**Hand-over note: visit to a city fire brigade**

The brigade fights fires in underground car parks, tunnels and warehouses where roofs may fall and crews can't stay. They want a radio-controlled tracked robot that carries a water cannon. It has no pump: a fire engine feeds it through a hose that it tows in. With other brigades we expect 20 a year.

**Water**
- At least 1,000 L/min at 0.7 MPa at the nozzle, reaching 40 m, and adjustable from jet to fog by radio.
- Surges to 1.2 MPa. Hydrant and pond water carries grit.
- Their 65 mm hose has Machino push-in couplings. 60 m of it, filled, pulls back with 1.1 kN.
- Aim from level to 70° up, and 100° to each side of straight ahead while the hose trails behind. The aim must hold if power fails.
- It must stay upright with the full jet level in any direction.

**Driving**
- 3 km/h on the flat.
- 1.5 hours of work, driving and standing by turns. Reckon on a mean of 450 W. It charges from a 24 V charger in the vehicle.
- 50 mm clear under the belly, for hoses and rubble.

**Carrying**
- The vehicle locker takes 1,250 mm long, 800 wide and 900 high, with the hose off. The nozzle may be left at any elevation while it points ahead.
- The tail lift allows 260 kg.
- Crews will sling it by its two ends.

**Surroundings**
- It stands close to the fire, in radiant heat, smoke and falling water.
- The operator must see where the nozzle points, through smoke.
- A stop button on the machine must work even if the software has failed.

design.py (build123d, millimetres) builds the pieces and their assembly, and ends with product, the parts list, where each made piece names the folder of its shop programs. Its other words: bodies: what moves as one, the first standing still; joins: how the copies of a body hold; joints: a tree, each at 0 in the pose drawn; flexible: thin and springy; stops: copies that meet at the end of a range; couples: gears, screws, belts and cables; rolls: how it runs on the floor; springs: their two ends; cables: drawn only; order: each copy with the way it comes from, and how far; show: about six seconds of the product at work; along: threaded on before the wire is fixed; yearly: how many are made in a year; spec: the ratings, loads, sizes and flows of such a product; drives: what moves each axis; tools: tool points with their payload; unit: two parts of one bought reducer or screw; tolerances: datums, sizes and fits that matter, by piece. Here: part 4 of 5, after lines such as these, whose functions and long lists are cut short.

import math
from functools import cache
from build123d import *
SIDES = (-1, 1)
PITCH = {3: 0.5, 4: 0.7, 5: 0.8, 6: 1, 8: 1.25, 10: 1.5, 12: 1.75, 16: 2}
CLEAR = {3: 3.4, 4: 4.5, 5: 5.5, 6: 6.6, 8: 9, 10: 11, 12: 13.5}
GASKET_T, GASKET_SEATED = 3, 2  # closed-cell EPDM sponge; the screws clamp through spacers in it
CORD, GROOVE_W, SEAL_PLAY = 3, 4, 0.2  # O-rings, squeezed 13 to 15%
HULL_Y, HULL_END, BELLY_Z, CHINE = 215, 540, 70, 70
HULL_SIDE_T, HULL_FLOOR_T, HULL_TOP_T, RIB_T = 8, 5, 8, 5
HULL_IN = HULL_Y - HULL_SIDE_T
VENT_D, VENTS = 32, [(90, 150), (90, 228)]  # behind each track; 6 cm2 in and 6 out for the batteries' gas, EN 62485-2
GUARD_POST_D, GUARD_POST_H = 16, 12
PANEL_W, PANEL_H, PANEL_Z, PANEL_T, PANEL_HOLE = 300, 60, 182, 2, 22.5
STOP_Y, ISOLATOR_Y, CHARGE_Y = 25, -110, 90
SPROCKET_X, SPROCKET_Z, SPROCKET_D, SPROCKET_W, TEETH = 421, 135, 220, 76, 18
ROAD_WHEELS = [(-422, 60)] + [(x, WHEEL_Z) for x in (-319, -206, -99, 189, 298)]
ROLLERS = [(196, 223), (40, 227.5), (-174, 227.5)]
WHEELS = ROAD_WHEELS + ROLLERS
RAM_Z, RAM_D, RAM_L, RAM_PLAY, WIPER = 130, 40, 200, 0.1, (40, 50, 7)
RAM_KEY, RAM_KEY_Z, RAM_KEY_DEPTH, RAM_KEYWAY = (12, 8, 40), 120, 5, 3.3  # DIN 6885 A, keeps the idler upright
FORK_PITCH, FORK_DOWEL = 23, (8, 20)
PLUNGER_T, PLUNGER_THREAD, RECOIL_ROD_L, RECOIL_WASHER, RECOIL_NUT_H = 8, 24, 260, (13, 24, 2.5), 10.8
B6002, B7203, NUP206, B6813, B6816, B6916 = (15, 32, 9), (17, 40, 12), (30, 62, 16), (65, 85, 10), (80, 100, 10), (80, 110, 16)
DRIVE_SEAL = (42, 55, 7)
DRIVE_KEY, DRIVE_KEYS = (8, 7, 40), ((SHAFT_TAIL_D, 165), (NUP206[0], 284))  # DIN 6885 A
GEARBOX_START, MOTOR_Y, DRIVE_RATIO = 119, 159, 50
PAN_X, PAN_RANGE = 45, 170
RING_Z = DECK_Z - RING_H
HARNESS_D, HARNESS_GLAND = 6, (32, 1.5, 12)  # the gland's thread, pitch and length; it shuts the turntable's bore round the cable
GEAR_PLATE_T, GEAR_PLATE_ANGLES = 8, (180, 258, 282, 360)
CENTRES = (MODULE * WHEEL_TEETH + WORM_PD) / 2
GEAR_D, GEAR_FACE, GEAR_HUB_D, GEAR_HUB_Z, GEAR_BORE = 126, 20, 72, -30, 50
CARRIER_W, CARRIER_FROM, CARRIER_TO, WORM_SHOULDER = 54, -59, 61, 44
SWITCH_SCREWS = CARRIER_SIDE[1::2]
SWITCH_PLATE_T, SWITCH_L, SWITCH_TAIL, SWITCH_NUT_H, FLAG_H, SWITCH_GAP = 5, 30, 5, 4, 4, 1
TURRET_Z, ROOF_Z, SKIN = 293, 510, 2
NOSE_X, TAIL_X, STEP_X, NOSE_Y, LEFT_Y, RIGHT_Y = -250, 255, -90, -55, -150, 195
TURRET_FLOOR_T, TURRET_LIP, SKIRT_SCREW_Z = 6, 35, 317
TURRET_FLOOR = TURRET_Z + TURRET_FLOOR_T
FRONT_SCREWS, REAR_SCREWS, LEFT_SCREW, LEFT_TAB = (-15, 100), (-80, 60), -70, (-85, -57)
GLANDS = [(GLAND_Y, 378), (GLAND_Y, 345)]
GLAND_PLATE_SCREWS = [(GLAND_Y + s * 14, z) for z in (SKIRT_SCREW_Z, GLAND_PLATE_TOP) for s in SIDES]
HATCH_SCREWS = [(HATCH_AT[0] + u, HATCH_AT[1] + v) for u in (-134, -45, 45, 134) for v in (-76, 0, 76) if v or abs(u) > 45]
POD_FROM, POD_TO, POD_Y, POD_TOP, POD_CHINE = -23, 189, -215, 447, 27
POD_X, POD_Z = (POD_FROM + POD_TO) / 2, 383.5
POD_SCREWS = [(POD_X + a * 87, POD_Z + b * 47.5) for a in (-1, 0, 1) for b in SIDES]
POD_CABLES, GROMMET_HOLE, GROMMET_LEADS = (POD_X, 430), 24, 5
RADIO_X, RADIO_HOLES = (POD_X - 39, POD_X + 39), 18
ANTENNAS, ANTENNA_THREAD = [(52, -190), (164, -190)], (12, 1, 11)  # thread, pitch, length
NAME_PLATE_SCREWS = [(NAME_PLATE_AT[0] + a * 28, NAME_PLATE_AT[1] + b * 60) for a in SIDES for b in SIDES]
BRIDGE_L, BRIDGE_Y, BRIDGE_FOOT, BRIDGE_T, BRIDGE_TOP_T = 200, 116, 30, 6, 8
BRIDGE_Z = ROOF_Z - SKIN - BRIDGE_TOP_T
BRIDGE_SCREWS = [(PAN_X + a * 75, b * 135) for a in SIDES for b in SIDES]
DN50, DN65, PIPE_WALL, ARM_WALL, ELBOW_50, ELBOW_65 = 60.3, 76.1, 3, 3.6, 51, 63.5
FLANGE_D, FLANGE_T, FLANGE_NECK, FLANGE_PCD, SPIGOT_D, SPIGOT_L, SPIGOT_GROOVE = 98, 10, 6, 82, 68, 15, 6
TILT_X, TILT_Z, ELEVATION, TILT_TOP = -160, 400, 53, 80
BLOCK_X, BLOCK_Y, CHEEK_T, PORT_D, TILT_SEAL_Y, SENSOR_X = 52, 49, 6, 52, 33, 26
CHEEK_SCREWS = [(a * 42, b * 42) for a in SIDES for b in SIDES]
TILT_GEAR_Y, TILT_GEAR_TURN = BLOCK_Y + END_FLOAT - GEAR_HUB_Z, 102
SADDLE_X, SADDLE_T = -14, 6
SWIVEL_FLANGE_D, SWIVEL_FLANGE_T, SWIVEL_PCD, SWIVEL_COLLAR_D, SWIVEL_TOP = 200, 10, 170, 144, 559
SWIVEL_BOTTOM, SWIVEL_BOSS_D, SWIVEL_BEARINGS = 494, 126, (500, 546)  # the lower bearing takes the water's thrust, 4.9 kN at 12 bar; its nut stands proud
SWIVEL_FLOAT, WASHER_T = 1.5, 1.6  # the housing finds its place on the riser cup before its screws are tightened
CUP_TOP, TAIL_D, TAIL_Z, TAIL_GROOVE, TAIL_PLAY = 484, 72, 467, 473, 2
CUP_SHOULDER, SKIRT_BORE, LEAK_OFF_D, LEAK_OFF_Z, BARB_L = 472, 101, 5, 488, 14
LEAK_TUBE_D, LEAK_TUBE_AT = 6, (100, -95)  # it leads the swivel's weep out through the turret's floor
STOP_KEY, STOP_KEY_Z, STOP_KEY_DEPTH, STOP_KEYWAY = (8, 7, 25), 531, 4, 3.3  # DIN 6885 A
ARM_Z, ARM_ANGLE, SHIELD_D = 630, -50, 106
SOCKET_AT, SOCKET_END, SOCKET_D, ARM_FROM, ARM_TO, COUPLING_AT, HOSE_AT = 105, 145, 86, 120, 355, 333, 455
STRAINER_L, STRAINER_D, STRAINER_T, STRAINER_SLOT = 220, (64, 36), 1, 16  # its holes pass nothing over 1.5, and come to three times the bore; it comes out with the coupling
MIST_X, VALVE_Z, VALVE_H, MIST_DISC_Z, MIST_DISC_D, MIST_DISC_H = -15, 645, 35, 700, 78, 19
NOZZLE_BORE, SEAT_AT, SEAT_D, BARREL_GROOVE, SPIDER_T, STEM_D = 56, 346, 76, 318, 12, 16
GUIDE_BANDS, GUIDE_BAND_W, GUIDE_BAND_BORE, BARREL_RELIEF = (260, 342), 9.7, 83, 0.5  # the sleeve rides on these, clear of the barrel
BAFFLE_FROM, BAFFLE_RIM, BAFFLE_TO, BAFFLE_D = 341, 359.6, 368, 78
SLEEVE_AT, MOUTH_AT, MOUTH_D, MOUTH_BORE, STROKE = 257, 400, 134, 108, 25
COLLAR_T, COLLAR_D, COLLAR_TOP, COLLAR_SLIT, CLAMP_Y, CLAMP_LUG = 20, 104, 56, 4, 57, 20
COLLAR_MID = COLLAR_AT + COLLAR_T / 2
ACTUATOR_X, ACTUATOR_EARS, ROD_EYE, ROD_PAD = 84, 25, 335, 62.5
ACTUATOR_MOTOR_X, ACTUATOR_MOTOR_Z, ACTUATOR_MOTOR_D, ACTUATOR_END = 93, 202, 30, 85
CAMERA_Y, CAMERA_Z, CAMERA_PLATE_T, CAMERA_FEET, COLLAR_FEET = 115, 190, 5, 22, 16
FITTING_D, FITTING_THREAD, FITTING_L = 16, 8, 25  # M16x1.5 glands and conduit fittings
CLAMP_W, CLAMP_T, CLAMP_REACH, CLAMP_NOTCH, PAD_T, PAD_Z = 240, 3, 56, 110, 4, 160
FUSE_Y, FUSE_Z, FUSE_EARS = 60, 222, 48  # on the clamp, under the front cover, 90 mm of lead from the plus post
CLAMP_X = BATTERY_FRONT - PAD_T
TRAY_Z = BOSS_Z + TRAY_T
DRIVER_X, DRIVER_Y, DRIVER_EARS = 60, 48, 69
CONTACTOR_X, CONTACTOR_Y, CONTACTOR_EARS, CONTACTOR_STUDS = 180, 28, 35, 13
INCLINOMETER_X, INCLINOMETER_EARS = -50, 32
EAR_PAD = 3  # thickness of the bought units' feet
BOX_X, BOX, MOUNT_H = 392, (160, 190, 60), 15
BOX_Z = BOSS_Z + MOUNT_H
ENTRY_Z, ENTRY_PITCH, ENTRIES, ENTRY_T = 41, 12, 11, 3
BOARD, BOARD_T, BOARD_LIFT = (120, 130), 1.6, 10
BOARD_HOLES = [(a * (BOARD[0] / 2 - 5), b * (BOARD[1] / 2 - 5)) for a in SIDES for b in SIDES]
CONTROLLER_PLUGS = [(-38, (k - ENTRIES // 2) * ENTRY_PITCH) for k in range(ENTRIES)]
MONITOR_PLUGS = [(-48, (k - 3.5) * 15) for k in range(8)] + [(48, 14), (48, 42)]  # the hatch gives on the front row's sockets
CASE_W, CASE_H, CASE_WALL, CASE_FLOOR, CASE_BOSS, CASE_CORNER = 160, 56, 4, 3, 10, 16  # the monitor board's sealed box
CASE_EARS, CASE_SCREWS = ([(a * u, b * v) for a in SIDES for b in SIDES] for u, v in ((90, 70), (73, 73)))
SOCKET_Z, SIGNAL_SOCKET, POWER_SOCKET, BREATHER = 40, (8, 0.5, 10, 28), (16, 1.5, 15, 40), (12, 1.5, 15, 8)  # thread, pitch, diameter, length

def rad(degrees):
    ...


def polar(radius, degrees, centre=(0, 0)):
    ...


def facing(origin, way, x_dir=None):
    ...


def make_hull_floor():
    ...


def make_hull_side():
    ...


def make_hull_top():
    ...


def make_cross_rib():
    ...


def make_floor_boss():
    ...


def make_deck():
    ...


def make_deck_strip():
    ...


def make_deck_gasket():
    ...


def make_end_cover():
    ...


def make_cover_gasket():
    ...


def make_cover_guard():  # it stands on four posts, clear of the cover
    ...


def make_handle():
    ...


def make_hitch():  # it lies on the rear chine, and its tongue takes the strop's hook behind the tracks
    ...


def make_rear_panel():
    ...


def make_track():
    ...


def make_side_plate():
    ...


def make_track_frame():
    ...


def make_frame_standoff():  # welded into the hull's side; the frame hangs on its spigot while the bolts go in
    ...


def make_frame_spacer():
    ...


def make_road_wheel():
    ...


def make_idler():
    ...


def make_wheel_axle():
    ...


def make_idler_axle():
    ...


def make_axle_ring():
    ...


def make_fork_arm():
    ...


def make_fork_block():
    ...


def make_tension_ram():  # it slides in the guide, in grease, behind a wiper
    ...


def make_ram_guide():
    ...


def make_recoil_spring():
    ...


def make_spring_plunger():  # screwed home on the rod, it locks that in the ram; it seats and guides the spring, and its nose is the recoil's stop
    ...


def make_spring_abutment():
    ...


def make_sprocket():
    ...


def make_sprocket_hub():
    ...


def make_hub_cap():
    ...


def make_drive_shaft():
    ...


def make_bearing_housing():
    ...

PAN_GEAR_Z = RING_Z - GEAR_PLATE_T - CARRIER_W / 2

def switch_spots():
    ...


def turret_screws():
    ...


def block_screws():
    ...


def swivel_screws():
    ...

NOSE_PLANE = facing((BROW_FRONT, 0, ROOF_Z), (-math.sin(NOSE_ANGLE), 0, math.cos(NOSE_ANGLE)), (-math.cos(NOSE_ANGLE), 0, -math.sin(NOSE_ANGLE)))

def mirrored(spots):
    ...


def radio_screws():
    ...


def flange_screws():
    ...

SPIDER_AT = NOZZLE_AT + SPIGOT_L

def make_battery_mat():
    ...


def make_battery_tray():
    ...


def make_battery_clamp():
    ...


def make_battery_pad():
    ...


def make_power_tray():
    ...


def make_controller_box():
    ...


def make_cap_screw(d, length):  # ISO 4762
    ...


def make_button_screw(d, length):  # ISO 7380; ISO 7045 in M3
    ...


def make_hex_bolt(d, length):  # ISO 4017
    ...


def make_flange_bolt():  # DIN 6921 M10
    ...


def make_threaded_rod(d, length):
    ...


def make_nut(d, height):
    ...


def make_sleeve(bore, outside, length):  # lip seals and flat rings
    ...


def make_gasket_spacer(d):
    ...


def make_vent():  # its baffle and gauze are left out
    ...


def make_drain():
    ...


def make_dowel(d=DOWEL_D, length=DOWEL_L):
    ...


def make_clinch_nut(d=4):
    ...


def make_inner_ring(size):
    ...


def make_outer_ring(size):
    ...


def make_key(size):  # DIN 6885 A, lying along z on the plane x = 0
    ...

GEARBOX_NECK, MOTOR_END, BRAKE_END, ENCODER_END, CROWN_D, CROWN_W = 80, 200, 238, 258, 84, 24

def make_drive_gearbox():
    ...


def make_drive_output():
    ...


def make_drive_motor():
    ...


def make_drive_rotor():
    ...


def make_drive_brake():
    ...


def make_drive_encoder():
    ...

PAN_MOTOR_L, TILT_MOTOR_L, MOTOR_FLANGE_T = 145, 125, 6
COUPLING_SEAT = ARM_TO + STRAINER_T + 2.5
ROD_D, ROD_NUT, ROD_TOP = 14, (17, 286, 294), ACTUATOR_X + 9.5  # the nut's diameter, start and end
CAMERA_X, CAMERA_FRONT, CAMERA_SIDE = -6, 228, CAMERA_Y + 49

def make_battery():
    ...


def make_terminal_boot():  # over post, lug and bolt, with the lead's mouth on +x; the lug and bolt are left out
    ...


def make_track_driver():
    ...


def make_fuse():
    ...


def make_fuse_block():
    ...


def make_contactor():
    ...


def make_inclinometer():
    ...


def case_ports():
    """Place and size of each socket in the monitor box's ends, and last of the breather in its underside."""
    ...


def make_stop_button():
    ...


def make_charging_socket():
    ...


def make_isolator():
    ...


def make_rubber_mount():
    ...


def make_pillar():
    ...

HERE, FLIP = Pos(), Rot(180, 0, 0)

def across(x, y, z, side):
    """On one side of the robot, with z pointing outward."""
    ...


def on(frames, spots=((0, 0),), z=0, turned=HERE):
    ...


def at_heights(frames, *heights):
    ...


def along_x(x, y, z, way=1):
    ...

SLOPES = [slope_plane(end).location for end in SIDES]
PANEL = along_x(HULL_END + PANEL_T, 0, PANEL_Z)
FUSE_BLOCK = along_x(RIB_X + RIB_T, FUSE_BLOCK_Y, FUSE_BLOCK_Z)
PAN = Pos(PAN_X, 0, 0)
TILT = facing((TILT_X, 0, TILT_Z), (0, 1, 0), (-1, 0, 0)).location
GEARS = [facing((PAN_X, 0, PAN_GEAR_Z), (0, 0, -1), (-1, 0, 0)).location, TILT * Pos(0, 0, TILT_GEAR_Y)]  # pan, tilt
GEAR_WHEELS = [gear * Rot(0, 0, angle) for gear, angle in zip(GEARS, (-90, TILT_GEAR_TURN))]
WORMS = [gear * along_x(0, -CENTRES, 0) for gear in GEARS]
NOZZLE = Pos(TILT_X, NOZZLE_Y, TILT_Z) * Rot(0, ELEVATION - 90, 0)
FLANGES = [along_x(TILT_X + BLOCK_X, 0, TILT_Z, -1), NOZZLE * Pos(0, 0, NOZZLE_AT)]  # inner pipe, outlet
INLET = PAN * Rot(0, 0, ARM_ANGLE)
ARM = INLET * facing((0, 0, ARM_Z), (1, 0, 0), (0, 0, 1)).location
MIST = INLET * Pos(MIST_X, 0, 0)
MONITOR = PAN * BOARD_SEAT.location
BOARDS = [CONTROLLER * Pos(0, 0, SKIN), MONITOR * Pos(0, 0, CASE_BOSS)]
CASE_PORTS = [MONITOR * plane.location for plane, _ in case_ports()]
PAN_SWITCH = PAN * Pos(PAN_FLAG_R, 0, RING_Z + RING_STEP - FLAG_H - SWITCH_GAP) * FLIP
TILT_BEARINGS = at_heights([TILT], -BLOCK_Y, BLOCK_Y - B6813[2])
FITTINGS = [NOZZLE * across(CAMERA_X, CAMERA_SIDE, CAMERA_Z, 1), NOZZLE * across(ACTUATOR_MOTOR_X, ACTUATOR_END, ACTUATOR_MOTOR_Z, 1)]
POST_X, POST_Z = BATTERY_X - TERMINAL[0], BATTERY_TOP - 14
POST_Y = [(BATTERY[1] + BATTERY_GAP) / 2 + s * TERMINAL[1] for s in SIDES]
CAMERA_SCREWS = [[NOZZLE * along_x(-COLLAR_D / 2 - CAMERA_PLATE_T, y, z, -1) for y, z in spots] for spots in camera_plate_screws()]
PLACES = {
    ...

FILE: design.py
    "Switch plate": on(GEARS[1], z=CARRIER_W / 2), "Switch plate screw": on(GEARS[1], SWITCH_SCREWS, CARRIER_W / 2 + SWITCH_PLATE_T),
    "Limit switch": [PAN_SWITCH] + on(GEARS[1], switch_spots(), GEAR_FACE / 2 + FLAG_H + SWITCH_GAP),
    "Switch nut": on(PAN_SWITCH, z=GEAR_PLATE_T) + on(GEARS[1], switch_spots(), CARRIER_W / 2, FLIP) + on(GEARS[1], switch_spots(), CARRIER_W / 2 + SWITCH_PLATE_T),

    "Turret floor": [HERE], "Turret screw": on(HERE, turret_screws(), TURRET_FLOOR), "Bridge leg": [PAN * Rot(0, 0, 180), PAN], "Bridge top": on(PAN, z=BRIDGE_Z),
    "Bridge screw": on(HERE, BRIDGE_SCREWS, TURRET_FLOOR + BRIDGE_T), "Turret front wall": [HERE], "Turret rear wall": [HERE], "Turret roof": [HERE],
    "Skirt screw": [along_x(x, y, SKIRT_SCREW_Z, way) for x, ys, way in ((NOSE_X, FRONT_SCREWS, -1), (TAIL_X, REAR_SCREWS, 1)) for y in ys]
    + [across(LEFT_SCREW, -LEFT_Y, SKIRT_SCREW_Z, -1)],
    "Hatch": [Pos(0, RIGHT_Y + GASKET_SEATED, 0)], "Hatch gasket": [Pos(0, RIGHT_Y + GASKET_SEATED, 0)], "Hatch spacer": [across(x, RIGHT_Y, z, 1) for x, z in HATCH_SCREWS],
    "Hatch nut": [across(x, RIGHT_Y - SKIN, z, 1) * FLIP for x, z in HATCH_SCREWS], "Hatch screw": [across(x, RIGHT_Y + GASKET_SEATED + SKIN, z, 1) for x, z in HATCH_SCREWS],
    "Monitor box": [MONITOR], "Monitor box screw": on(MONITOR, CASE_EARS, EAR_PAD), "Signal socket": CASE_PORTS[:8], "Power socket": CASE_PORTS[8:10], "Breather": CASE_PORTS[10:],
    "Monitor seal": on(MONITOR, z=CASE_H), "Monitor lid": on(MONITOR, z=CASE_H), "Monitor lid screw": on(MONITOR, CASE_SCREWS, CASE_H + CASE_WALL),
    "Name plate": [NOSE_PLANE.location], "Name plate screw": on(NOSE_PLANE.location, mirrored(NAME_PLATE_SCREWS), -SKIN, FLIP),
    "Pod shell": [HERE], "Pod end": [Pos(x, 0, 0) for x in (POD_FROM, POD_TO - SKIN)], "Pod lid": [Pos(0, POD_Y - GASKET_SEATED, 0)],
    "Pod gasket": [Pos(0, POD_Y + GASKET_T - GASKET_SEATED, 0)], "Pod spacer": [across(x, -POD_Y, z, -1) for x, z in POD_SCREWS],
    "Grommet": [across(POD_CABLES[0], -LEFT_Y - SKIN, POD_CABLES[1], -1)],
    "Pod nut": [across(x, -POD_Y - SKIN, z, -1) * FLIP for x, z in POD_SCREWS], "Pod screw": [across(x, SKIN + GASKET_SEATED - POD_Y, z, -1) for x, z in POD_SCREWS],
    "Radio modem": [across(RADIO_X[0], -LEFT_Y, POD_Z, -1)], "Video transmitter": [across(RADIO_X[1], -LEFT_Y, POD_Z, -1)],
    "Radio screw": [across(x, -LEFT_Y - SKIN, z, -1) * FLIP for x, z in radio_screws()],
    "Antenna foot": on(HERE, ANTENNAS[:1], POD_TOP), "Rod antenna": on(HERE, ANTENNAS[:1], POD_TOP),
    "Stub antenna": on(HERE, ANTENNAS[1:], POD_TOP), "Antenna nut": on(HERE, ANTENNAS, POD_TOP - SKIN, FLIP),
    "Gland": [along_x(NOSE_X - SKIN, y, z, -1) for y, z in GLANDS], "Gland nut": [along_x(NOSE_X, y, z) for y, z in GLANDS], "Gland plate": [Pos(NOSE_X, 0, 0)],
    "Gland plate screw": [along_x(NOSE_X - SKIN, y, z, -1) for y, z in GLAND_PLATE_SCREWS], "Gland plate nut": [along_x(NOSE_X + SKIN, y, z) for y, z in GLAND_PLATE_SCREWS[2:]],

    "Tilt block": [Pos(TILT_X, 0, TILT_Z)], "Block screw": on(HERE, block_screws(), TURRET_Z, FLIP), "Pressure sensor": [Pos(TILT_X + SENSOR_X, 0, TILT_Z + BLOCK_X)],
    "Tilt cheek": [Pos(0, -BLOCK_Y, 0)], "Cheek seal": [Pos(0, -BLOCK_Y, 0)], "Cheek screw": on(TILT, CHEEK_SCREWS, NOSE_Y, FLIP),
    "Tilt spindle": [TILT * Rot(0, 0, TILT_GEAR_TURN)], "Tilt bearing inner": TILT_BEARINGS, "Tilt bearing outer": TILT_BEARINGS,
    "Tilt seal": at_heights([TILT], -TILT_SEAL_Y, TILT_SEAL_Y),
    "Pipe flange": FLANGES, "Flange seal": on(FLANGES, z=SPIGOT_GROOVE + GROOVE_W / 2), "Flange screw": on(FLANGES, flange_screws(), -FLANGE_T, FLIP),
    "Inner pipe": [along_x(PAN_X - ELBOW_50, 0, TILT_Z, -1)], "Pipe saddle": [Pos(SADDLE_X, 0, TILT_Z)], "Riser cup": [PAN],
    "Leak-off nipple": [across(PAN_X, (B6916[1] - 0.1) / 2, LEAK_OFF_Z, -1)],
    "Elbow": [facing((PAN_X - ELBOW_50, 0, TILT_Z), (1, 0, 0), (0, 0, 1)).location, NOZZLE * facing((0, ELBOW_50, 0), (0, -1, 0), (0, 0, 1)).location],
    "Outlet pipe": on(NOZZLE, z=ELBOW_50),

    "Swivel housing": [PAN], "Swivel washer": on(HERE, swivel_screws(), ROOF_Z + SWIVEL_FLANGE_T), "Swivel screw": on(HERE, swivel_screws(), ROOF_Z + SWIVEL_FLANGE_T + WASHER_T),
    "Lower swivel bearing inner": on(PAN, z=SWIVEL_BEARINGS[0]), "Lower swivel bearing outer": on(PAN, z=SWIVEL_BEARINGS[0]),
    "Swivel bearing inner": on(PAN, z=SWIVEL_BEARINGS[1]), "Swivel bearing outer": on(PAN, z=SWIVEL_BEARINGS[1]), "Swivel spacer": [INLET],
    "Stop key": on(INLET, [(B6816[0] / 2 - STOP_KEY_DEPTH, 0)], STOP_KEY_Z), "Strainer": on(ARM, z=ARM_TO),
    "Inlet spindle": [INLET], "Swivel nut": on(INLET, z=SWIVEL_BEARINGS[0], turned=FLIP), "Swivel seal": on(INLET, z=TAIL_GROOVE + GROOVE_W / 2),
    "Inlet elbow": on(INLET, z=ARM_Z - ELBOW_65), "Arm socket": [ARM], "Inlet arm": [ARM], "Coupling gasket": on(ARM, z=COUPLING_SEAT - 3), "Hose coupling": [ARM],
    "Mist valve": on(MIST, z=VALVE_Z, turned=Rot(0, 0, 90)), "Valve handle": on(MIST, z=VALVE_Z, turned=Rot(0, 0, 90)),
    "Mist head": [MIST], "Mist disc": on(MIST, z=MIST_DISC_Z), "Mist nut": on(MIST, z=MIST_DISC_Z + MIST_DISC_H),

    "Nozzle body": [NOZZLE], "Baffle spider": on(NOZZLE, z=SPIDER_AT), "Spider screw": on(NOZZLE, z=SPIDER_AT, turned=FLIP), "Baffle stem": [NOZZLE],
    "Baffle": [NOZZLE], "Baffle screw": on(NOZZLE, z=BAFFLE_TO), "Barrel seal": on(NOZZLE, z=BARREL_GROOVE + GROOVE_W / 2),
    "Guide band": at_heights([NOZZLE], *[z + 0.1 for z in GUIDE_BANDS]), "Sleeve screw": [NOZZLE * across(0, ROD_PAD, ROD_EYE, -1)], "Conduit fitting": FITTINGS,
    "Pattern sleeve": [NOZZLE], "Sleeve band": on(NOZZLE, z=SLEEVE_AT), "Nozzle collar": on(NOZZLE, z=COLLAR_MID),
    "Collar screw": [NOZZLE * along_x(CLAMP_LUG, CLAMP_Y, COLLAR_MID)], "Actuator": [NOZZLE], "Actuator cap": [NOZZLE], "Actuator knob": [NOZZLE], "Actuator rod": [NOZZLE],
    "Actuator screw": [NOZZLE * along_x(COLLAR_TOP + EAR_PAD, s * ACTUATOR_EARS, COLLAR_MID) for s in SIDES], "Rod screw": [NOZZLE * along_x(ROD_TOP, 0, ROD_EYE)],
    "Camera plate": on(NOZZLE, [(-COLLAR_D / 2, 0)]), "Camera plate screw": CAMERA_SCREWS[0], "Camera screw": CAMERA_SCREWS[1], "Camera": [NOZZLE], "Camera lens": [NOZZLE],
}


def placed(name, piece):
    return [place * piece for place in PLACES[name]]


def copies(*names):
    return [f"{name}-{k + 1}" for name in names for k in range(len(PLACES[name]))]


def half(which, *names):
    """The first (0) or second (1) half of each piece's copies: left and right, or pan and tilt."""
    return [copy for name in names for copy in copies(name)[which * len(PLACES[name]) // 2:(which + 1) * len(PLACES[name]) // 2]]


def place_of(copy):
    name, _, number = copy.rpartition("-")
    return PLACES[name][int(number) - 1]


def point(frame, *spot):
    return [round(v, 3) for v in (frame * Pos(*spot)).position]


def way(frame, *direction):
    return [round(v, 5) for v in (frame * Pos(*direction)).position - frame.position]


# ---------------------------------------------------------------- the product

SHEET_ALUMINIUM, BAR_ALUMINIUM, STEEL, STAINLESS, EPDM, SPONGE = "aluminium 5052-H32", "aluminium 6061-T6", "mild steel S235", "stainless steel 304", "rubber EPDM", "foam"
RED, CHARCOAL, BLACK, RUBBER = "#b81f2d paint", "#303234 paint", "black plastic", "black rubber"
ANODISED, HARD_GREY, BARE, BRIGHT = "#232426 anodised aluminium", "#55585a anodised aluminium", "aluminium", "stainless steel"
BLACK_ZINC = "blackened steel"  # zinc plate with a black passivation
TRACK_DRIVE = "right-angle hollow-shaft gearbox 50:1 with brushless motor 24 V 750 W at 4200 rpm, spring-applied brake 4 Nm and encoder"
PAN_MOTOR, TILT_MOTOR = "DC motor 24 V 150 W, 6200 rpm, with planetary gearbox 32:1", "sealed DC motor 24 V 40 W, 6600 rpm, with planetary gearbox 66:1, IP65"
SLEWING_RING = "sealed crossed-roller slewing bearing 120x250x35, with a dowel hole and an M4 hole"
DRIVE_BEARING, WORM_BEARING = "cylindrical roller bearing NUP 206 30x62x16", "stainless angular-contact ball bearing 7203-2RS 17x40x12"
WORM_WHEEL = "throated worm wheel, module 2, 60 teeth, centres 74, CuSn12Ni, finish-bored"
ACTUATOR = "linear actuator 24 V 15 W, 400 N, 25 mm stroke, self-locking, IP67"
WHIP = "rubber-sheathed whip antenna 2.4 GHz on a sprung bulkhead foot, IP67"
CAMERA, MIST_VALVE = "infrared camera 12 V 4 W in a sealed housing, IP67", "mini ball valve G1/2, male and female"


def made(folder, material, finish, threads=None):
    return {"folder": folder, "material": material, "finish": finish, **({"threads": threads} if threads else {})}


def fastener(name):
    return {"bought": name, "finish": BRIGHT}


def bought(name, grams, finish, threads=None, material=None):
    entry = {"bought": name, "grams": grams, "finish": finish, "threads": threads, "material": material}
    return {key: value for key, value in entry.items() if value}


def male(d, pitch, start, end, spot=(0, 0)):
    return {"male": True, "d": d, "pitch": pitch, "from": [*spot, start], "to": [*spot, end]}


def female(*thread):
    return {**male(*thread), "male": False}


def holes(spots, d, start, end):
    return [female(d, PITCH[d], start, end, spot) for spot in spots]


def fitting_thread(x, y, z):
    return {"male": False, "d": FITTING_D, "pitch": 1.5, "from": [x, y, z], "to": [x, y - FITTING_THREAD - 1, z]}


RADIO_THREADS = holes([(0, s * RADIO_HOLES) for s in SIDES], 4, 0, 8)
CASE_THREADS = (holes(BOARD_HOLES, 3, CASE_BOSS, CASE_BOSS - 7.5) + holes(CASE_SCREWS, 4, CASE_H, CASE_H - 12)
                + [{"male": False, "d": d, "pitch": pitch, "from": point(plane.location, 0, 0, 0), "to": point(plane.location, 0, 0, -CASE_WALL)} for plane, (d, pitch, *_) in case_ports()])
UP, DOWN, AHEAD, ASTERN, LEFT, RIGHT = [0, 0, 1], [0, 0, -1], [-1, 0, 0], [1, 0, 0], [0, -1, 0], [0, 1, 0]
JET, SIDE_NAMES = way(NOZZLE, 0, 0, 1), ("left", "right")
WHEEL_NAMES = [f"{side} {kind} {k + 1}" for side in SIDE_NAMES for kind, spots in (("road wheel", ROAD_WHEELS), ("roller", ROLLERS)) for k in range(len(spots))]
WHEEL_NAMES += [f"{side} idler" for side in SIDE_NAMES]
WHEEL_COPIES, AXLE_COPIES = copies("Road wheel", "Idler"), copies("Wheel axle", "Idler axle")
IDLERS = [2 * len(WHEELS) + k for k in (0, 1)]


def rings(kind, k, which=("inner", "outer")):
    """Copies of the k-th bearing of a kind."""
    return [f"{kind} bearing {ring}-{k + 1}" for ring in which]


def pair(kind, k, ring):
    """One ring of each of the two bearings on the k-th shaft."""
    return [f"{kind} bearing {ring}-{2 * k + n}" for n in (1, 2)]


def joined(kind, host, *guests):
    return [[guest, host, kind] for guest in guests]


def hinge(name, parent, frame, axis, **more):
    return {"name": name, "type": "hinge", "on": parent, "moves": name, "at": point(frame, 0, 0, 0), "axis": axis, **more}


def put(names, direction, travel):
    return {"put": [names] if isinstance(names, str) else names, "from": direction, "travel": travel}


def axial(names, travel, sense=1):
    """Steps that bring copies in along their own axes; those that come the same way share a step."""
    steps = {}
    for name in [names] if isinstance(names, str) else names:
        steps.setdefault(tuple(way(place_of(name), 0, 0, sense)), []).append(name)
    return [put(group, list(direction), travel) for direction, group in steps.items()]


def screwed(*names):
    return [step for name in names for step in axial(copies(name) if isinstance(name, str) else name, 65)]


def sidled(name, back, *moves):
    """A copy that comes round a corner and then in along its own axis."""
    return {"put": [name], "path": [way(place_of(name), 0, 0, back), *[list(move) for move in moves]]}


def group(name, *steps):
    return {"group": name, "steps": [step for item in steps for step in (item if isinstance(item, list) else [item])]}


def first(names):
    return {"put": [names] if isinstance(names, str) else names}


def wheel_group(k):
    wheel = WHEEL_COPIES[k]
    return group(WHEEL_NAMES[k], first(wheel), axial(rings("Wheel", 2 * k), 15, -1), axial(rings("Wheel", 2 * k + 1), 15),
                 axial(AXLE_COPIES[k], 105, -1), axial(f"Axle ring-{k + 1}", 10))


def running_gear(k):
    """One side's wheels, tensioner and frame."""
    side, out, n = SIDE_NAMES[k], [0, SIDES[k], 0], k + 1
    wheels, idler, arms = range(k * len(WHEELS), (k + 1) * len(WHEELS)), IDLERS[k], half(k, "Fork arm")
    return [
        *[wheel_group(w) for w in (*wheels, idler)],
        group(f"{side} ram", first(f"Tension ram-{n}"), put(f"Ram key-{n}", RIGHT, 15)),
        group(f"{side} fork", first(f"Ram guide-{n}"), put(f"Ram wiper-{n}", AHEAD, 10), put(f"@{side} ram", ASTERN, 180), put(f"Fork block-{n}", AHEAD, 20),
              screwed([f"Ram screw-{n}"]), put(half(k, "Ram dowel"), AHEAD, 55), put(arms[0], LEFT, 20), put(f"@{WHEEL_NAMES[idler]}", RIGHT, 100), put(arms[1], RIGHT, 20),
              screwed(half(k, "Fork screw", "Idler screw")), axial(half(k, "Fork dowel"), 25), screwed([f"Tension rod-{n}"]),
              [put(name, ASTERN, RECOIL_ROD_L) for name in half(k, "Spring plunger", "Recoil spring", "Spring abutment", "Tension washer", "Tension nut")]),
        group(f"{side} frame", first(f"Track frame-{n}"), put([f"@{WHEEL_NAMES[w]}" for w in wheels], out, 110), put(half(k, "Frame spacer"), out, 110),
              screwed(half(k, "Axle screw")), put(f"@{side} fork", out, 120), screwed(half(k, "Guide bolt"))),
        put(f"@{side} frame", out, 120), *screwed(half(k, "Frame bolt")),
    ]


def track_drive(k):
    """One side's drive unit, lowered through the deck's opening, and its shaft and sprocket from outside."""
    side, s, n, keys = SIDE_NAMES[k], SIDES[k], k + 1, half(k, "Drive key")
    out, inward = [0, s, 0], [0, -s, 0]
    unit = half(k, "Drive gearbox", "Drive output", "Drive motor", "Drive rotor", "Drive brake", "Drive encoder")
    return [
        {"put": unit, "path": [[0, -8 * s, 0], [0, 0, 22], [0, -27 * s, 0], [-262, 0, 0], [0, 0, 200]]},
        group(f"{side} shaft", first(f"Drive shaft-{n}"), put(rings("Drive", 2 * k), inward, 105), put(rings("Drive", 2 * k + 1), out, 70),
              put(keys, ASTERN, 10), put(f"Bearing housing-{n}", out, 105), put(f"Drive seal-{n}", out, 50)),
        put(f"@{side} shaft", out, 230), *screwed(half(k, "Housing screw")), put(f"Sprocket hub-{n}", out, 100), put(f"Hub cap-{n}", out, 50),
        *screwed([f"Hub screw-{n}"]), put(f"Sprocket-{n}", out, 100), *screwed(half(k, "Sprocket screw")),
        {"put": [f"Track-{n}"], "in_place": "wound"},  # an endless belt, worked over the wheels with the idler drawn back
        put(f"Side plate-{n}", out, 20), *screwed(half(k, "Plate screw")),
    ]


def worm_unit(k, name):
    """Worm, bearings, gearmotor and encoder in their carrier."""
    n = k + 1
    return [
        group(f"{name} worm", first(f"Worm-{n}"), axial(rings("Worm", 2 * k), 15, -1), axial(rings("Worm", 2 * k + 1), 15), axial(f"Encoder magnet-{n}", 10)),
        group(f"{name} motor", first(copies(f"{name.title()} motor", f"{name.title()} motor shaft")), put(f"Motor key-{n}", way(WORMS[k], 1, 0, 0), 10)),
        group(f"{name} drive", first(f"Worm carrier-{n}"), put(f"@{name} worm", ASTERN, 120), put(f"@{name} motor", ASTERN, 30), screwed(half(k, "Motor screw")),
              put(f"Angle encoder-{n}", AHEAD, 10), screwed(half(k, "Encoder screw"))),
    ]


def in_groove(*names):  # an O-ring is stretched into its groove just before its shaft goes home
    return {"put": list(names), "in_place": "opened"}


HULL_STEPS = [
    group("hull", first("Hull floor-1"), axial(copies("Handle nut", "Hitch nut"), 10), put(copies("Floor boss", "Battery tray"), UP, 30), put("Hull side-1", LEFT, 20), put("Hull side-2", RIGHT, 20),
          axial(copies("Frame standoff"), 15), put("Cross rib-1", UP, 50), put("Hull top-1", UP, 60)),
    first("@hull"), *screwed("Vent", "Drain"), *axial(copies("Vent nut"), 30),
    put("Rear panel-1", ASTERN, 10), put(["Stop button-1", "Charging socket-1"], ASTERN, 45), put(copies("Panel nut"), AHEAD, 35),
    {"put": ["Isolator-1"], "path": [[-65, 0, 0], [0, 0, 120]]}, *screwed("Isolator screw"),
    *running_gear(0), *running_gear(1), *track_drive(0), *track_drive(1),
    *[{"put": [name], "path": [[0, 0, 1], [68, 0, 0], [0, 0, 220]]} for name in copies("Battery mat", "Battery")],
    *[{"put": [name], "path": [[0, 0, 9], [-60, 0, 0], [0, 0, 60]]} for name in copies("Terminal boot")],
    group("battery clamp", first("Battery clamp-1"), put("Battery pad-1", ASTERN, 70), put("Main fuse-1", AHEAD, 20), screwed("Fuse screw")),
    {"put": ["@battery clamp"], "path": [[-85, 0, 0], [0, 0, 200]]}, *screwed("Clamp screw"),
    {"put": ["Fuse block-1"], "path": [[60, 0, 0], [0, 0, 60]]}, *screwed("Fuse block screw"),
    group("power tray", first("Power tray-1"), put(copies("Track driver", "Contactor", "Inclinometer"), UP, 40), screwed("Unit screw")),
    put("@power tray", UP, 200), *screwed("Tray screw"), put(copies("Rubber mount"), UP, 180),
    group("controller", first("Controller box-1"), put("Cable seal-1", AHEAD, 10), screwed(half(0, "Board spacer"), "Spacer nut"), put("Controller board-1", UP, 60),
          screwed(half(0, "Board screw"))),
    put("@controller", UP, 170), put(copies("Box pillar"), UP, 160), put("Box lid-1", UP, 100), *screwed("Lid screw"),
]
DECK_STEPS = [
    *worm_unit(0, "pan"),
    group("pan gear", first("Gear plate-1"), put("@pan drive", DOWN, 20), screwed("Pan carrier screw")),
    group("deck", first(copies("Slewing ring outer", "Slewing ring inner")), put("Deck-1", UP, 20), screwed("Ring screw"), put("Turntable-1", UP, 110),
          put("Turntable seal-1", UP, 25), screwed(["Flag screw-1"]), put("Clutch key-1", LEFT, 12),
          [put(name, DOWN, 60) for name in ("Clutch cone-1", "Clutch wheel-1", "Clutch cone-2", "Clutch spring-1", "Clutch nut-1")],
          put("@pan gear", LEFT, 150), screwed("Gear plate screw"), put(copies("Gear plate dowel"), DOWN, 20), screwed(["Limit switch-1"], ["Switch nut-1"])),
    put("Deck gasket-1", UP, 30), put(copies("Deck spacer"), UP, 10), {"put": ["@deck"], "path": [[0, 0, 22], [-32, 0, 0], [0, 0, 150]]},
    put(copies("Deck strip"), UP, 10), *screwed("Deck screw", "Strip screw"),
]
TURRET_STEPS = [
    *worm_unit(1, "tilt"),
    group("outlet bend", first("Tilt spindle-1"), put("Elbow-2", LEFT, 20), put("Outlet pipe-1", JET, 20), put("Pipe flange-2", JET, 20)),
    group("tilt axle", first("@outlet bend"), in_groove(*copies("Tilt seal"))),
    group("tilt swivel", first("Tilt block-1"), put(rings("Tilt", 0), LEFT, 15), put("Tilt cheek-1", LEFT, 10), screwed("Cheek screw"), put("Cheek seal-1", UP, 230),
          put("@tilt axle", LEFT, 170), put(rings("Tilt", 1), RIGHT, 70), put("Gear key-1", way(GEAR_WHEELS[1], 1, 0, 0), 12), put("Worm wheel-1", RIGHT, 60),
          put("Gear nut-1", RIGHT, 20), screwed(["Flag screw-2"], "Pressure sensor")),
    group("tilt switches", first("Switch plate-1"), put(copies("Limit switch")[1:], RIGHT, 25), axial(copies("Switch nut")[1:], 25)),
    group("turret base", first("Turret floor-1"), put("@tilt drive", UP, 40), screwed("Tilt carrier screw"), put("@tilt swivel", UP, 80), screwed("Block screw"),
          put("@tilt switches", RIGHT, 25), screwed("Switch plate screw")),
    put("@turret base", UP, 30), *screwed("Turret screw", "Harness gland"),
    group("inner pipe", first("Inner pipe-1"), put("Pipe flange-1", AHEAD, 20), put("Elbow-1", ASTERN, 20), put("Riser cup-1", UP, 20), put("Pipe saddle-1", DOWN, 30)),
    group("riser", first("@inner pipe"), screwed("Leak-off nipple"), in_groove("Flange seal-1")), {"put": ["@riser"], "path": [[18, 0, 0], [0, 0, 220]]},
    *[sidled(screw, 24, (0, math.copysign(12, place_of(screw).position.Y), 0), (0, 0, 200)) for screw in half(0, "Flange screw")],
    group("bridge", first("Bridge top-1"), put(copies("Bridge leg"), DOWN, 20)),
    put("@bridge", UP, 220), *screwed("Bridge screw"),
    group("monitor lid", first("Monitor lid-1"), put("Monitor seal-1", LEFT, 10)),
    group("monitor", first("Monitor box-1"), screwed(half(1, "Board spacer")), put("Monitor board-1", RIGHT, 50),
          screwed(half(1, "Board screw"), "Signal socket", "Power socket", "Breather"), put("@monitor lid", RIGHT, 10), screwed("Monitor lid screw")),
    put("@monitor", RIGHT, 20), *screwed("Monitor box screw"),
    group("pod", first("Pod shell-1"), axial(copies("Pod nut"), 70), put("Pod end-1", AHEAD, 10), put("Pod end-2", ASTERN, 10)),
    group("front wall", first("Turret front wall-1"), axial(copies("Hatch nut", "Gland plate nut"), 20)),
    group("cover shell", first("Turret rear wall-1"), put("@front wall", AHEAD, 20), put("Turret roof-1", UP, 50), put("@pod", LEFT, 20)),
    group("cover", first("@cover shell"), put("Grommet-1", RIGHT, 10), axial("Name plate-1", 10), screwed("Name plate screw", "Stub antenna"),
          put(copies("Antenna foot", "Rod antenna"), UP, 65),
          [sidled(nut, 45, (POD_X - x, 0, 0), (0, -60, 0)) for nut, (x, _) in zip(copies("Antenna nut"), ANTENNAS)],
          put(["Radio modem-1", "Video transmitter-1"], LEFT, 80), screwed("Radio screw"),
          put("Pod gasket-1", LEFT, 10), put(copies("Pod spacer"), LEFT, 10), put("Pod lid-1", LEFT, 10), screwed("Pod screw")),
    put("@cover", UP, 240), *screwed("Skirt screw"),
]
WATER_STEPS = [
    group("inlet bend", first("Inlet spindle-1"), put("Inlet elbow-1", UP, 20), axial("Arm socket-1", 20), axial("Inlet arm-1", 40)),
    group("inlet swivel", first("@inlet bend"), put(rings("Swivel", 0), DOWN, 95), put("Stop key-1", way(INLET, 1, 0, 0), 12), put("Swivel housing-1", DOWN, 100),
          put("Swivel spacer-1", DOWN, 85), put(rings("Lower swivel", 0), DOWN, 55), put("Swivel nut-1", DOWN, 40), in_groove("Swivel seal-1")),
    put("@inlet swivel", UP, 60),
    *[sidled(copy, back, (x - PAN_X, y, 0), (200, 0, 0) if x > PAN_X + 1 else (0, 0, 200))
      for name, back in (("Swivel washer", 10), ("Swivel screw", 27)) for copy, (x, y) in zip(copies(name), swivel_screws())],
    *axial("Strainer-1", STRAINER_L + 10), *axial("Coupling gasket-1", 10), *axial("Hose coupling-1", 30),
    put(["Mist valve-1", "Valve handle-1"], UP, 15), put("Mist head-1", UP, 20), put("Mist disc-1", UP, 35), put("Mist nut-1", UP, 20),
    group("baffle carrier", first("Baffle spider-1"), axial("Baffle stem-1", 10), screwed("Spider screw")),
    group("nozzle", first("Nozzle body-1"), put("@baffle carrier", way(NOZZLE, 0, 0, -1), 220), axial("Baffle-1", 30), screwed("Baffle screw"),
          axial("Nozzle collar-1", 150), screwed("Collar screw"), in_groove("Barrel seal-1", *copies("Guide band")), axial("Sleeve band-1", 110), axial("Pattern sleeve-1", 110),
          put(copies("Actuator", "Actuator cap", "Actuator knob", "Actuator rod"), way(NOZZLE, 1, 0, 0), 20), screwed("Actuator screw", "Rod screw", "Sleeve screw"),
          put("Camera plate-1", way(NOZZLE, -1, 0, 0), 10), put(["Camera-1", "Camera lens-1"], RIGHT, 110), screwed("Camera plate screw", "Camera screw", "Conduit fitting")),
    in_groove("Flange seal-2"), put("@nozzle", JET, 30),
    *[sidled(screw, 24, way(NOZZLE, math.copysign(40, x), 0, 0), (0, -200, 0)) for screw, (x, _) in zip(half(1, "Flange screw"), flange_screws())],
]

CLOSING_STEPS = [  # the monitor box's front sockets take their leads through the hatch before it is shut
    *axial(copies("Cover gasket"), 80), *axial(copies("Cover spacer"), 80),
    *[step for k, end in enumerate(("front", "rear")) for step in (
        group(f"{end} cover", first(f"End cover-{k + 1}"), axial(half(k, "Guard post"), 20), axial(f"{end.title()} guard-1", 20), screwed(half(k, "Guard screw"), half(k, "Guard nut"))),
        put(f"@{end} cover", way(SLOPES[k], 0, 0, 1), 80))],
    *screwed("Cover screw"), put("Handle-1", AHEAD, 30), put("Handle-2", ASTERN, 30), *screwed("Handle screw"),
    put("Hitch-1", ASTERN, 30), *screwed("Hitch screw"),
    group("gland plate", first("Gland plate-1"), screwed("Gland"), axial(copies("Gland nut"), 30)), put("@gland plate", AHEAD, 20), *screwed("Gland plate screw"),
    put("Hatch gasket-1", RIGHT, 10), put(copies("Hatch spacer"), RIGHT, 10), put("Hatch-1", RIGHT, 10), *screwed("Hatch screw"),
]

# Supply rails
#   24 V live      two blocks in series, 40 Ah; fuse 150 A at the plus post, isolator; sleeved 25 mm2 to the first contactor
#   24 V control   from the live stud through 10 A in the fuse block to J8 of the controller board; there 3 A for logic and radios, 3 A for the stop circuit
#   charging       from the rear socket through 15 A in the fuse block to the same stud; the isolator must be on
#   24 V motion    behind two contactors in series; 10 mm2 to each track driver, 80 A peak; through 25 A in the fuse block and 2.5 mm2 to the XT60 plug J7,
#                  and there 15 A for the pan bridge and 5 A for the turret's bridges, which have a core of their own
#   12 V, 5 V      converters on the boards: 12 V 1.5 A for camera and radios; 5 V 0.5 A for processors, encoders and pressure sensor
# Stop circuit: each of the button's two contacts feeds one contactor's coil, and either one sets the brakes, without the processor. That reads both
# channels, the motion rail and the contactors' mirror contacts, and won't start again after a fault in any. It charges the rail through 15 ohm before it closes them
# Pan: with water on, the controller keeps it within the inlet's swing about the hose's bearing, astern unless the operator sets another, so that it drags no hose
# Loads and sensors; the hull is shut against spray, vented and drained, and sheds their heat through its aluminium walls, which the mist wets
#   track motors, 750 W       track drivers, 40 A, 80 A peak; three cores of 6 mm2     track encoders     their drivers
#   drivers, inclinometer     controller board J5: CAN and 24 V control                track brakes, 0.7 A   J1 and J11
#   stop button               J10, two channels                                        contactors         J9: two coils and the mirror contacts in series
#   pan motor, 8 A            J2, XT30; its bridge chops at 10 A                       pan encoder        J3, SSI over RS-422
#   pan limit switch          J4; it stops pan and tracks, and zeroes the encoder after the clutch has slipped
#   turret harness            J6 to monitor board J9: both 24 V rails and CAN; every lead enters the monitor box by a sealed socket
#   tilt motor, 2.1 A         monitor board J10                                        tilt encoder       J8, SSI over RS-422; limit switches J5 and J6
#   pattern actuator, 0.6 A   monitor board J7                                         pressure sensor    J3
# camera                    monitor board J4, video transmitter J2
PLUS, MINUS, SHEATH, SIGNAL, CONDUIT, HOSE = "#c0281e plastic", "black rubber", "#d9731a plastic", "#6d7073 plastic", "#d9d2bd plastic", "#e6dfc8 plastic"


def run(body, d, *corners):
    """Points along straight runs whose corners are bent at a little over three diameters."""
    spots = [Vector(*corner) for corner in corners]
    ways = [(b - a).normalized() for a, b in zip(spots, spots[1:])]
    marks = [(spots[0], ways[0])]
    for spot, before, after in zip(spots[1:], ways, ways[1:]):
        back = max(3.2 * d * math.tan(rad(before.get_angle(after) / 2)), d)
        marks += [(spot - before * back, before), (spot + after * back, after)]
    return [[body, point(HERE, *spot), way(HERE, *heading)] for spot, heading in marks + [(spots[-1], ways[-1])]]


def cable(d, finish, *runs):
    return {"d": d, "finish": finish, "through": [mark for marks in runs for mark in marks]}


def in_hull(d, finish, *corners):
    return cable(d, finish, run("hull", d, *corners))


def in_turret(d, *corners):
    return cable(d, SIGNAL, run("pan", d, *corners))


def to_controller(plug, lift=0):
    """Through the seal of the controller box and down to a plug."""
    x, y, z = point(BOARDS[0], *CONTROLLER_PLUGS[plug - 1], PLUG_TOP)
    return (BOX_X - BOX[0] / 2 - 28, y, ENTRY + lift), (x, y, ENTRY + lift), (x, y, z)


def to_monitor(plug, reach):
    """From x = reach straight in to a socket of the monitor box."""
    x, y, z = point(CASE_PORTS[plug - 1], 0, 0, case_ports()[plug - 1][1][3])
    return (reach, y, z), (x, y, z)


def pigtail(plug):
    """Inside the monitor box, from a socket to its plug on the board."""
    spot = MONITOR_PLUGS[plug - 1]
    return in_turret(3, point(CASE_PORTS[plug - 1], 0, 0, -CASE_WALL - 3), point(MONITOR, *spot, SOCKET_Z), point(BOARDS[1], *spot, PLUG_TOP))


def conduit(gland, fitting, spot, heading, bight):
    """From a fitting on the nozzle, by a loop that hangs before the turret, into a gland."""
    (y, z), fitting = GLANDS[gland], FITTINGS[fitting]
    return cable(10, CONDUIT, [["tilt", point(fitting, 0, 0, 0), way(fitting, 0, 0, 1)], ["tilt", point(fitting, 0, 0, FITTING_L), way(fitting, 0, 0, 1)],
                               ["tilt", point(NOZZLE, *spot), way(NOZZLE, *heading)], ["pan", list(bight), DOWN]], run("pan", 10, (NOSE_X - 32, y, z), (NOSE_X + 8, y, z)))


def slack_coil():
    """Loose turns under the turntable, which open and close as the turret pans, and then climb into its bore."""
    turns = [(COIL_R, -90 * k, COIL_Z + 1.6 * k, 0, 0) for k in range(9)] + [(17, -98, 161, 19, 21), (10, -209, 176, 6, 38)]
    return [["hull", point(PAN, *polar(r, a), z), way(PAN * Rot(0, 0, a - 90 - inward) * Rot(0, -climb, 0), 1, 0, 0)] for r, a, z, inward, climb in turns]


COIL_R, COIL_Z = 22, 138
PLUG_TOP, ENTRY = BOARD_LIFT + BOARD_T + 7, BOX_Z + ENTRY_Z
AISLE_Y, FUSED_Y, FUSE_X = HULL_IN - 7, 14 - HULL_IN, CLAMP_X - CLAMP_T - 17
FUSED = [point(FUSE_BLOCK, 9 * k, -12, 12) for k in range(-2, 3)]  # live feed, motion, control, switched feed, charging
ISOLATOR_BACK, STUD_Z, DRIVER_TOP, DRIVER_BACK = HULL_END - HULL_FLOOR_T - 35, TRAY_Z + 62, TRAY_Z + 30, DRIVER_X + 62
PAN_TAIL, *TILT_TAILS = (point(place, 0, 0, SWITCH_L + SWITCH_TAIL) for place in PLACES["Limit switch"])
IN_X, OUT_X, SOCKET_Y = CONTACTOR_X + CONTACTOR_STUDS, CONTACTOR_X - CONTACTOR_STUDS, BRIDGE_Y + SOCKET_Z
PAN_END, TILT_END = point(WORMS[0], 0, 0, CARRIER_FROM - PAN_MOTOR_L), point(WORMS[1], 0, 0, CARRIER_FROM - TILT_MOTOR_L)
CABLES = [
    in_hull(9, MINUS, (POST_X, 8 - POST_Y[0], POST_Z), (POST_X, POST_Y[0] - 8, POST_Z)),
    in_hull(9, PLUS, (POST_X - 8, POST_Y[1], POST_Z), (FUSE_X, POST_Y[1], POST_Z), (FUSE_X, FUSE_Y + 40, FUSE_Z)),
    in_hull(9, PLUS, (FUSE_X, FUSE_Y - 40, FUSE_Z), (FUSE_X, FUSED_Y, 199), (-70, FUSED_Y, 199), (-20, -122, 199), (ISOLATOR_BACK, -122, 199)),
    in_hull(9, PLUS, (ISOLATOR_BACK, -98, 199), (300, -98, 199), (300, -CONTACTOR_Y, 172), (245, -CONTACTOR_Y, STUD_Z), (IN_X + 6, -CONTACTOR_Y, STUD_Z)),
    in_hull(9, PLUS, (OUT_X + 2.5, 5.5 - CONTACTOR_Y, STUD_Z), (IN_X - 2.5, CONTACTOR_Y - 5.5, STUD_Z)),
    in_hull(9, MINUS, (POST_X, -POST_Y[1] - 8, POST_Z), (POST_X, -AISLE_Y, POST_Z), (15, -AISLE_Y, POST_Z), (15, -AISLE_Y, STUD_Z), (15, -70, STUD_Z),
            (15, -70, DRIVER_TOP)),
    in_hull(7, MINUS, (5, -25, DRIVER_TOP), (5, -25, STUD_Z), (5, 25, STUD_Z), (5, 25, DRIVER_TOP)),
    *[in_hull(7, PLUS, (OUT_X - 6, CONTACTOR_Y + 2 * s, STUD_Z), (105, s * 33, STUD_Z), (105, s * 33, DRIVER_TOP)) for s in SIDES],
    *[in_hull(10, SHEATH, (DRIVER_BACK, s * 74, 114), (255, s * 74, 114), (255, s * GEARBOX_START, 114)) for s in SIDES],
    *[in_hull(5, SIGNAL, (SPROCKET_X - ENCODER_END, s * MOTOR_Y, 122), (100, s * MOTOR_Y, 122), (100, s * (DRIVER_Y + 40), 122)) for s in SIDES],
    *[in_hull(5, SIGNAL, (202, s * (MOTOR_Y - 34), ENTRY), (202, s * 60, ENTRY), *to_controller(plug)[1:]) for s, plug in zip(SIDES, (1, 11))],
    in_hull(6, SHEATH, PAN_END, (276, *PAN_END[1:]), (276, -48, ENTRY), *to_controller(2)[1:]),
    in_hull(5, SIGNAL, (-24, -CENTRES, PAN_GEAR_Z - 18), (-24, -CENTRES, 138), (0, -59, 138), (235, -59, 138), *to_controller(3)),
    in_hull(4, SIGNAL, PAN_TAIL, (*PAN_TAIL[:2], 180), (215, 0, 180), (260, -12, 160), *to_controller(4)),
    in_hull(5, PLUS, (IN_X, -CONTACTOR_Y, STUD_Z + 6), (IN_X, -CONTACTOR_Y, 200), (*FUSED[0][:2], 200), FUSED[0]),
    in_hull(5, PLUS, (OUT_X, CONTACTOR_Y, STUD_Z + 6), (OUT_X, CONTACTOR_Y, 208), (*FUSED[3][:2], 208), FUSED[3]),
    *[in_hull(3.2, PLUS, top, (*top[:2], 190), (top[0], y, 175), (top[0], y, ENTRY + 1.7), *to_controller(plug, 1.7)[1:]) for top, y, plug in zip(FUSED[1:], (12, 24), (7, 8))],
    *[in_hull(3.2, MINUS, (DRIVER_BACK, y, z), (225, y, z), (250, to_controller(plug)[0][1], z), *to_controller(plug, -1.7)) for y, z, plug in ((59, 112, 7), (59, 120, 8))],
    *[in_hull(3.2, SIGNAL, (CONTACTOR_X + 26, s * CONTACTOR_Y, z), (220, s * CONTACTOR_Y, z), (245, 36, z), *to_controller(9, s * 1.7)) for s, z in zip(SIDES, (130, 148))],
    in_hull(5, SIGNAL, (DRIVER_BACK, -62, 124), (225, -62, 124), (250, -12, 124), *to_controller(5)),
    in_hull(5, SIGNAL, (DRIVER_X, 40 - DRIVER_Y, 116), (DRIVER_X, DRIVER_Y - 40, 116)), in_hull(5, SIGNAL, (INCLINOMETER_X + 20, 16, 114), (DRIVER_X - 62, 16, 114)),
    in_hull(5, SIGNAL, point(PANEL, STOP_Y, 0, -38), (284, STOP_Y, PANEL_Z), *to_controller(10)),
    in_hull(4, PLUS, point(PANEL, CHARGE_Y, 7, -30), (470, CHARGE_Y, 189), (*FUSED[4][:2], 205), FUSED[4]),
    in_hull(4, MINUS, point(PANEL, CHARGE_Y, -3, -30), (DRIVER_X, 80, 179), (DRIVER_X, 80, DRIVER_TOP)),
    cable(HARNESS_D, SHEATH, run("hull", HARNESS_D, *to_controller(6)[::-1], (250, 0, COIL_Z), (228, 62, COIL_Z), (PAN_X + COIL_R, 62, COIL_Z), (PAN_X + COIL_R, 20, COIL_Z)),
          slack_coil(), run("pan", HARNESS_D, (PAN_X, 0, RING_Z + 6), (PAN_X, 0, 356), (185, 0, 356), *to_monitor(9, 185))),
    in_turret(5, TILT_END, (183, *TILT_END[1:]), *to_monitor(10, 183)),
    in_turret(5, (-229, TILT_GEAR_Y + 18, TILT_Z - CENTRES), (-229, SOCKET_Y, TILT_Z - CENTRES), (-115, SOCKET_Y, TILT_Z - CENTRES), *to_monitor(8, -80)),
    *[in_turret(4, tail, (tail[0], SOCKET_Y, tail[2]), *to_monitor(plug, tail[0] + 30)) for tail, plug in zip(TILT_TAILS, (6, 5))],
    in_turret(4, (TILT_X + SENSOR_X, 9, 480), (TILT_X + SENSOR_X, SOCKET_Y, 480), *to_monitor(3, TILT_X + SENSOR_X)),
    in_turret(5, (NOSE_X + 8, *GLANDS[0]), (NOSE_X + 25, *GLANDS[0]), *to_monitor(4, -185)),
    in_turret(5, (NOSE_X + 8, *GLANDS[1]), (NOSE_X + 25, *GLANDS[1]), (-190, SOCKET_Y, GLANDS[1][1]), (-125, SOCKET_Y, GLANDS[1][1]), *to_monitor(7, -90)),
    *[in_turret(4, (POD_X + s * 33, -164, POD_Z + 30), (POD_X + s * 33, -164, POD_CABLES[1]), (POD_X + s * GROMMET_LEADS, -164, POD_CABLES[1]),
                (POD_X + s * GROMMET_LEADS, y, POD_CABLES[1]), (-78, y, to_monitor(plug, 0)[0][2]), *to_monitor(plug, -78)) for s, y, plug in ((-1, -88, 1), (1, -78, 2))],
    *[pigtail(k + 1) for k in range(len(MONITOR_PLUGS))],
    cable(LEAK_TUBE_D, BLACK, run("pan", LEAK_TUBE_D, point(PLACES["Leak-off nipple"][0], 0, 0, BARB_L), (PAN_X, LEAK_TUBE_AT[1], LEAK_OFF_Z), (*LEAK_TUBE_AT, 460),
                                  (*LEAK_TUBE_AT, TURRET_Z - 5))),
    *[in_turret(2.5, (x, y, POD_TOP - 11), (x, y, 400), (x - 25, y, 400), (x - 25, LEFT_Y - 28, 400)) for x, y in ANTENNAS],
    conduit(1, 0, (-48, CAMERA_SIDE + 70, CAMERA_Z), (-1, 0.2, 0), (-335, 110, 385)), conduit(0, 1, (30, 215, ACTUATOR_MOTOR_Z + 45), (-1, 0.5, 0.2), (-340, 145, 425)),
    cable(72, HOSE, [["inlet", point(INLET, r, aside, z), way(INLET * Rot(0, 0, veer) * Rot(0, dip, 0), 1, 0, 0)]  # the 65 mm supply hose
                     for r, aside, z, dip, veer in ((HOSE_AT, 0, ARM_Z, 0, 0), (850, 12, 517, 32, 5), (1080, 35, 275, 58, -5), (1200, -5, 110, 42, -22), (1400, -90, 37, 0, -25))]),
]


if __name__ == "__main__":
    assembly = Compound(children=[
        *placed("Hull floor", make_hull_floor()),  # Hull floor
        *placed("Hull side", make_hull_side()),  # Hull side
        *placed("Hull top", make_hull_top()),  # Hull top
        *placed("Cross rib", make_cross_rib()),  # Cross rib
        *placed("Floor boss", make_floor_boss()),  # Floor boss
        *placed("Deck gasket", make_deck_gasket()),  # Deck gasket
        *placed("Deck spacer", make_gasket_spacer(8)),  # Deck spacer
        *placed("Deck", make_deck()),  # Deck
        *placed("Deck screw", make_button_screw(8, 20)),  # Deck screw
        *placed("Deck strip", make_deck_strip()),  # Deck strip
        *placed("Strip screw", make_button_screw(8, 25)),  # Strip screw
        *placed("Cover gasket", make_cover_gasket()),  # Cover gasket
        *placed("Cover spacer", make_gasket_spacer(6)),  # Cover spacer
        *placed("End cover", make_end_cover()),  # End cover
        *placed("Cover screw", make_button_screw(6, 12)),  # Cover screw
        *placed("Guard post", make_sleeve(CLEAR[6], GUARD_POST_D, GUARD_POST_H)),  # Guard post
        *placed("Front guard", make_cover_guard()),  # Front guard
        *placed("Rear guard", make_cover_guard()),  # Rear guard
        *placed("Guard screw", make_button_screw(6, 30)),  # Guard screw
        *placed("Guard nut", make_nut(6, 5.2)),  # Guard nut
        *placed("Handle", make_handle()),  # Handle
        *placed("Handle screw", make_button_screw(6, 20)),  # Handle screw
        *placed("Handle nut", make_clinch_nut(6)),  # Handle nut
        *placed("Hitch", make_hitch()),  # Hitch
        *placed("Hitch screw", make_button_screw(6, 20)),  # Hitch screw
        *placed("Hitch nut", make_clinch_nut(6)),  # Hitch nut
        *placed("Vent", make_vent()),  # Vent
        *placed("Vent nut", make_nut(VENT_D, 6)),  # Vent nut
        *placed("Drain", make_drain()),  # Drain
        *placed("Rear panel", make_rear_panel()),  # Rear panel
        *placed("Stop button", make_stop_button()),  # Stop button
        *placed("Charging socket", make_charging_socket()),  # Charging socket
        *placed("Panel nut", make_nut(22, 6)),  # Panel nut
        *placed("Isolator", make_isolator()),  # Isolator
        *placed("Isolator screw", make_button_screw(5, 16)),  # Isolator screw
        *placed("Track", make_track()),  # Track
        *placed("Track frame", make_track_frame()),  # Track frame
        *placed("Side plate", make_side_plate()),  # Side plate
        *placed("Frame standoff", make_frame_standoff()),  # Frame standoff
        *placed("Frame bolt", make_flange_bolt()),  # Frame bolt
        *placed("Frame spacer", make_frame_spacer()),  # Frame spacer
        *placed("Plate screw", make_button_screw(8, 20)),  # Plate screw
        *placed("Axle screw", make_button_screw(8, 20)),  # Axle screw
        *placed("Road wheel", make_road_wheel()),  # Road wheel
        *placed("Wheel axle", make_wheel_axle()),  # Wheel axle
        *placed("Idler", make_idler()),  # Idler
        *placed("Idler axle", make_idler_axle()),  # Idler axle
        *placed("Axle ring", make_axle_ring()),  # Axle ring
        *placed("Idler screw", make_button_screw(8, 20)),  # Idler screw
        *placed("Wheel bearing inner", make_inner_ring(B6002)),  # Wheel bearing inner
        *placed("Wheel bearing outer", make_outer_ring(B6002)),  # Wheel bearing outer
        *placed("Fork arm", make_fork_arm()),  # Fork arm
        *placed("Fork block", make_fork_block()),  # Fork block
        *placed("Fork screw", make_button_screw(6, 16)),  # Fork screw
        *placed("Fork dowel", make_dowel(*FORK_DOWEL)),  # Fork dowel
        *placed("Tension ram", make_tension_ram()),  # Tension ram
        *placed("Ram screw", make_cap_screw(12, 60)),  # Ram screw
        *placed("Ram guide", make_ram_guide()),  # Ram guide
        *placed("Guide bolt", make_hex_bolt(10, 20)),  # Guide bolt
        *placed("Ram dowel", make_dowel()),  # Ram dowel
        *placed("Ram key", make_key(RAM_KEY)),  # Ram key
        *placed("Ram wiper", make_sleeve(*WIPER)),  # Ram wiper
        *placed("Spring plunger", make_spring_plunger()),  # Spring plunger
        *placed("Recoil spring", make_recoil_spring()),  # Recoil spring
        *placed("Spring abutment", make_spring_abutment()),  # Spring abutment
        *placed("Tension rod", make_threaded_rod(12, RECOIL_ROD_L)),  # Tension rod
        *placed("Tension washer", make_sleeve(*RECOIL_WASHER)),  # Tension washer
        *placed("Tension nut", make_nut(12, RECOIL_NUT_H)),  # Tension nut
        *placed("Drive gearbox", make_drive_gearbox()),  # Drive gearbox
        *placed("Drive output", make_drive_output()),  # Drive output
        *placed("Drive motor", make_drive_motor()),  # Drive motor
        *placed("Drive rotor", make_drive_rotor()),  # Drive rotor
        *placed("Drive brake", make_drive_brake()),  # Drive brake
        *placed("Drive encoder", make_drive_encoder()),  # Drive encoder
        *placed("Bearing housing", make_bearing_housing()),  # Bearing housing
        *placed("Housing screw", make_cap_screw(8, 35)),  # Housing screw
        *placed("Drive shaft", make_drive_shaft()),  # Drive shaft
        *placed("Drive bearing inner", make_inner_ring(NUP206)),  # Drive bearing inner
        *placed("Drive bearing outer", make_outer_ring(NUP206)),  # Drive bearing outer
        *placed("Drive key", make_key(DRIVE_KEY)),  # Drive key
        *placed("Drive seal", make_sleeve(*DRIVE_SEAL)),  # Drive seal
        *placed("Sprocket hub", make_sprocket_hub()),  # Sprocket hub
        *placed("Hub cap", make_hub_cap()),  # Hub cap
        *placed("Hub screw", make_cap_screw(10, 25)),  # Hub screw
        *placed("Sprocket", make_sprocket()),  # Sprocket
        *placed("Sprocket screw", make_button_screw(8, 25)),  # Sprocket screw
        *placed("Battery tray", make_battery_tray()),  # Battery tray
        *placed("Battery mat", make_battery_mat()),  # Battery mat
        *placed("Battery", make_battery()),  # Battery
        *placed("Battery clamp", make_battery_clamp()),  # Battery clamp
        *placed("Battery pad", make_battery_pad()),  # Battery pad
        *placed("Clamp screw", make_cap_screw(6, 12)),  # Clamp screw
        *placed("Power tray", make_power_tray()),  # Power tray
        *placed("Tray screw", make_cap_screw(6, 12)),  # Tray screw
        *placed("Track driver", make_track_driver()),  # Track driver
        *placed("Main fuse", make_fuse()),  # Main fuse
        *placed("Fuse screw", make_cap_screw(4, 8)),  # Fuse screw
        *placed("Terminal boot", make_terminal_boot()),  # Terminal boot
        *placed("Contactor", make_contactor()),  # Contactor
        *placed("Inclinometer", make_inclinometer()),  # Inclinometer
        *placed("Unit screw", make_cap_screw(4, 8)),  # Unit screw
        *placed("Fuse block", make_fuse_block()),  # Fuse block
        *placed("Fuse block screw", make_cap_screw(4, 8)),  # Fuse block screw
        *placed("Rubber mount", make_rubber_mount()),  # Rubber mount
        *placed("Controller box", make_controller_box()),  # Controller box
        *placed("Box pillar", make_pillar()),  # Box pillar
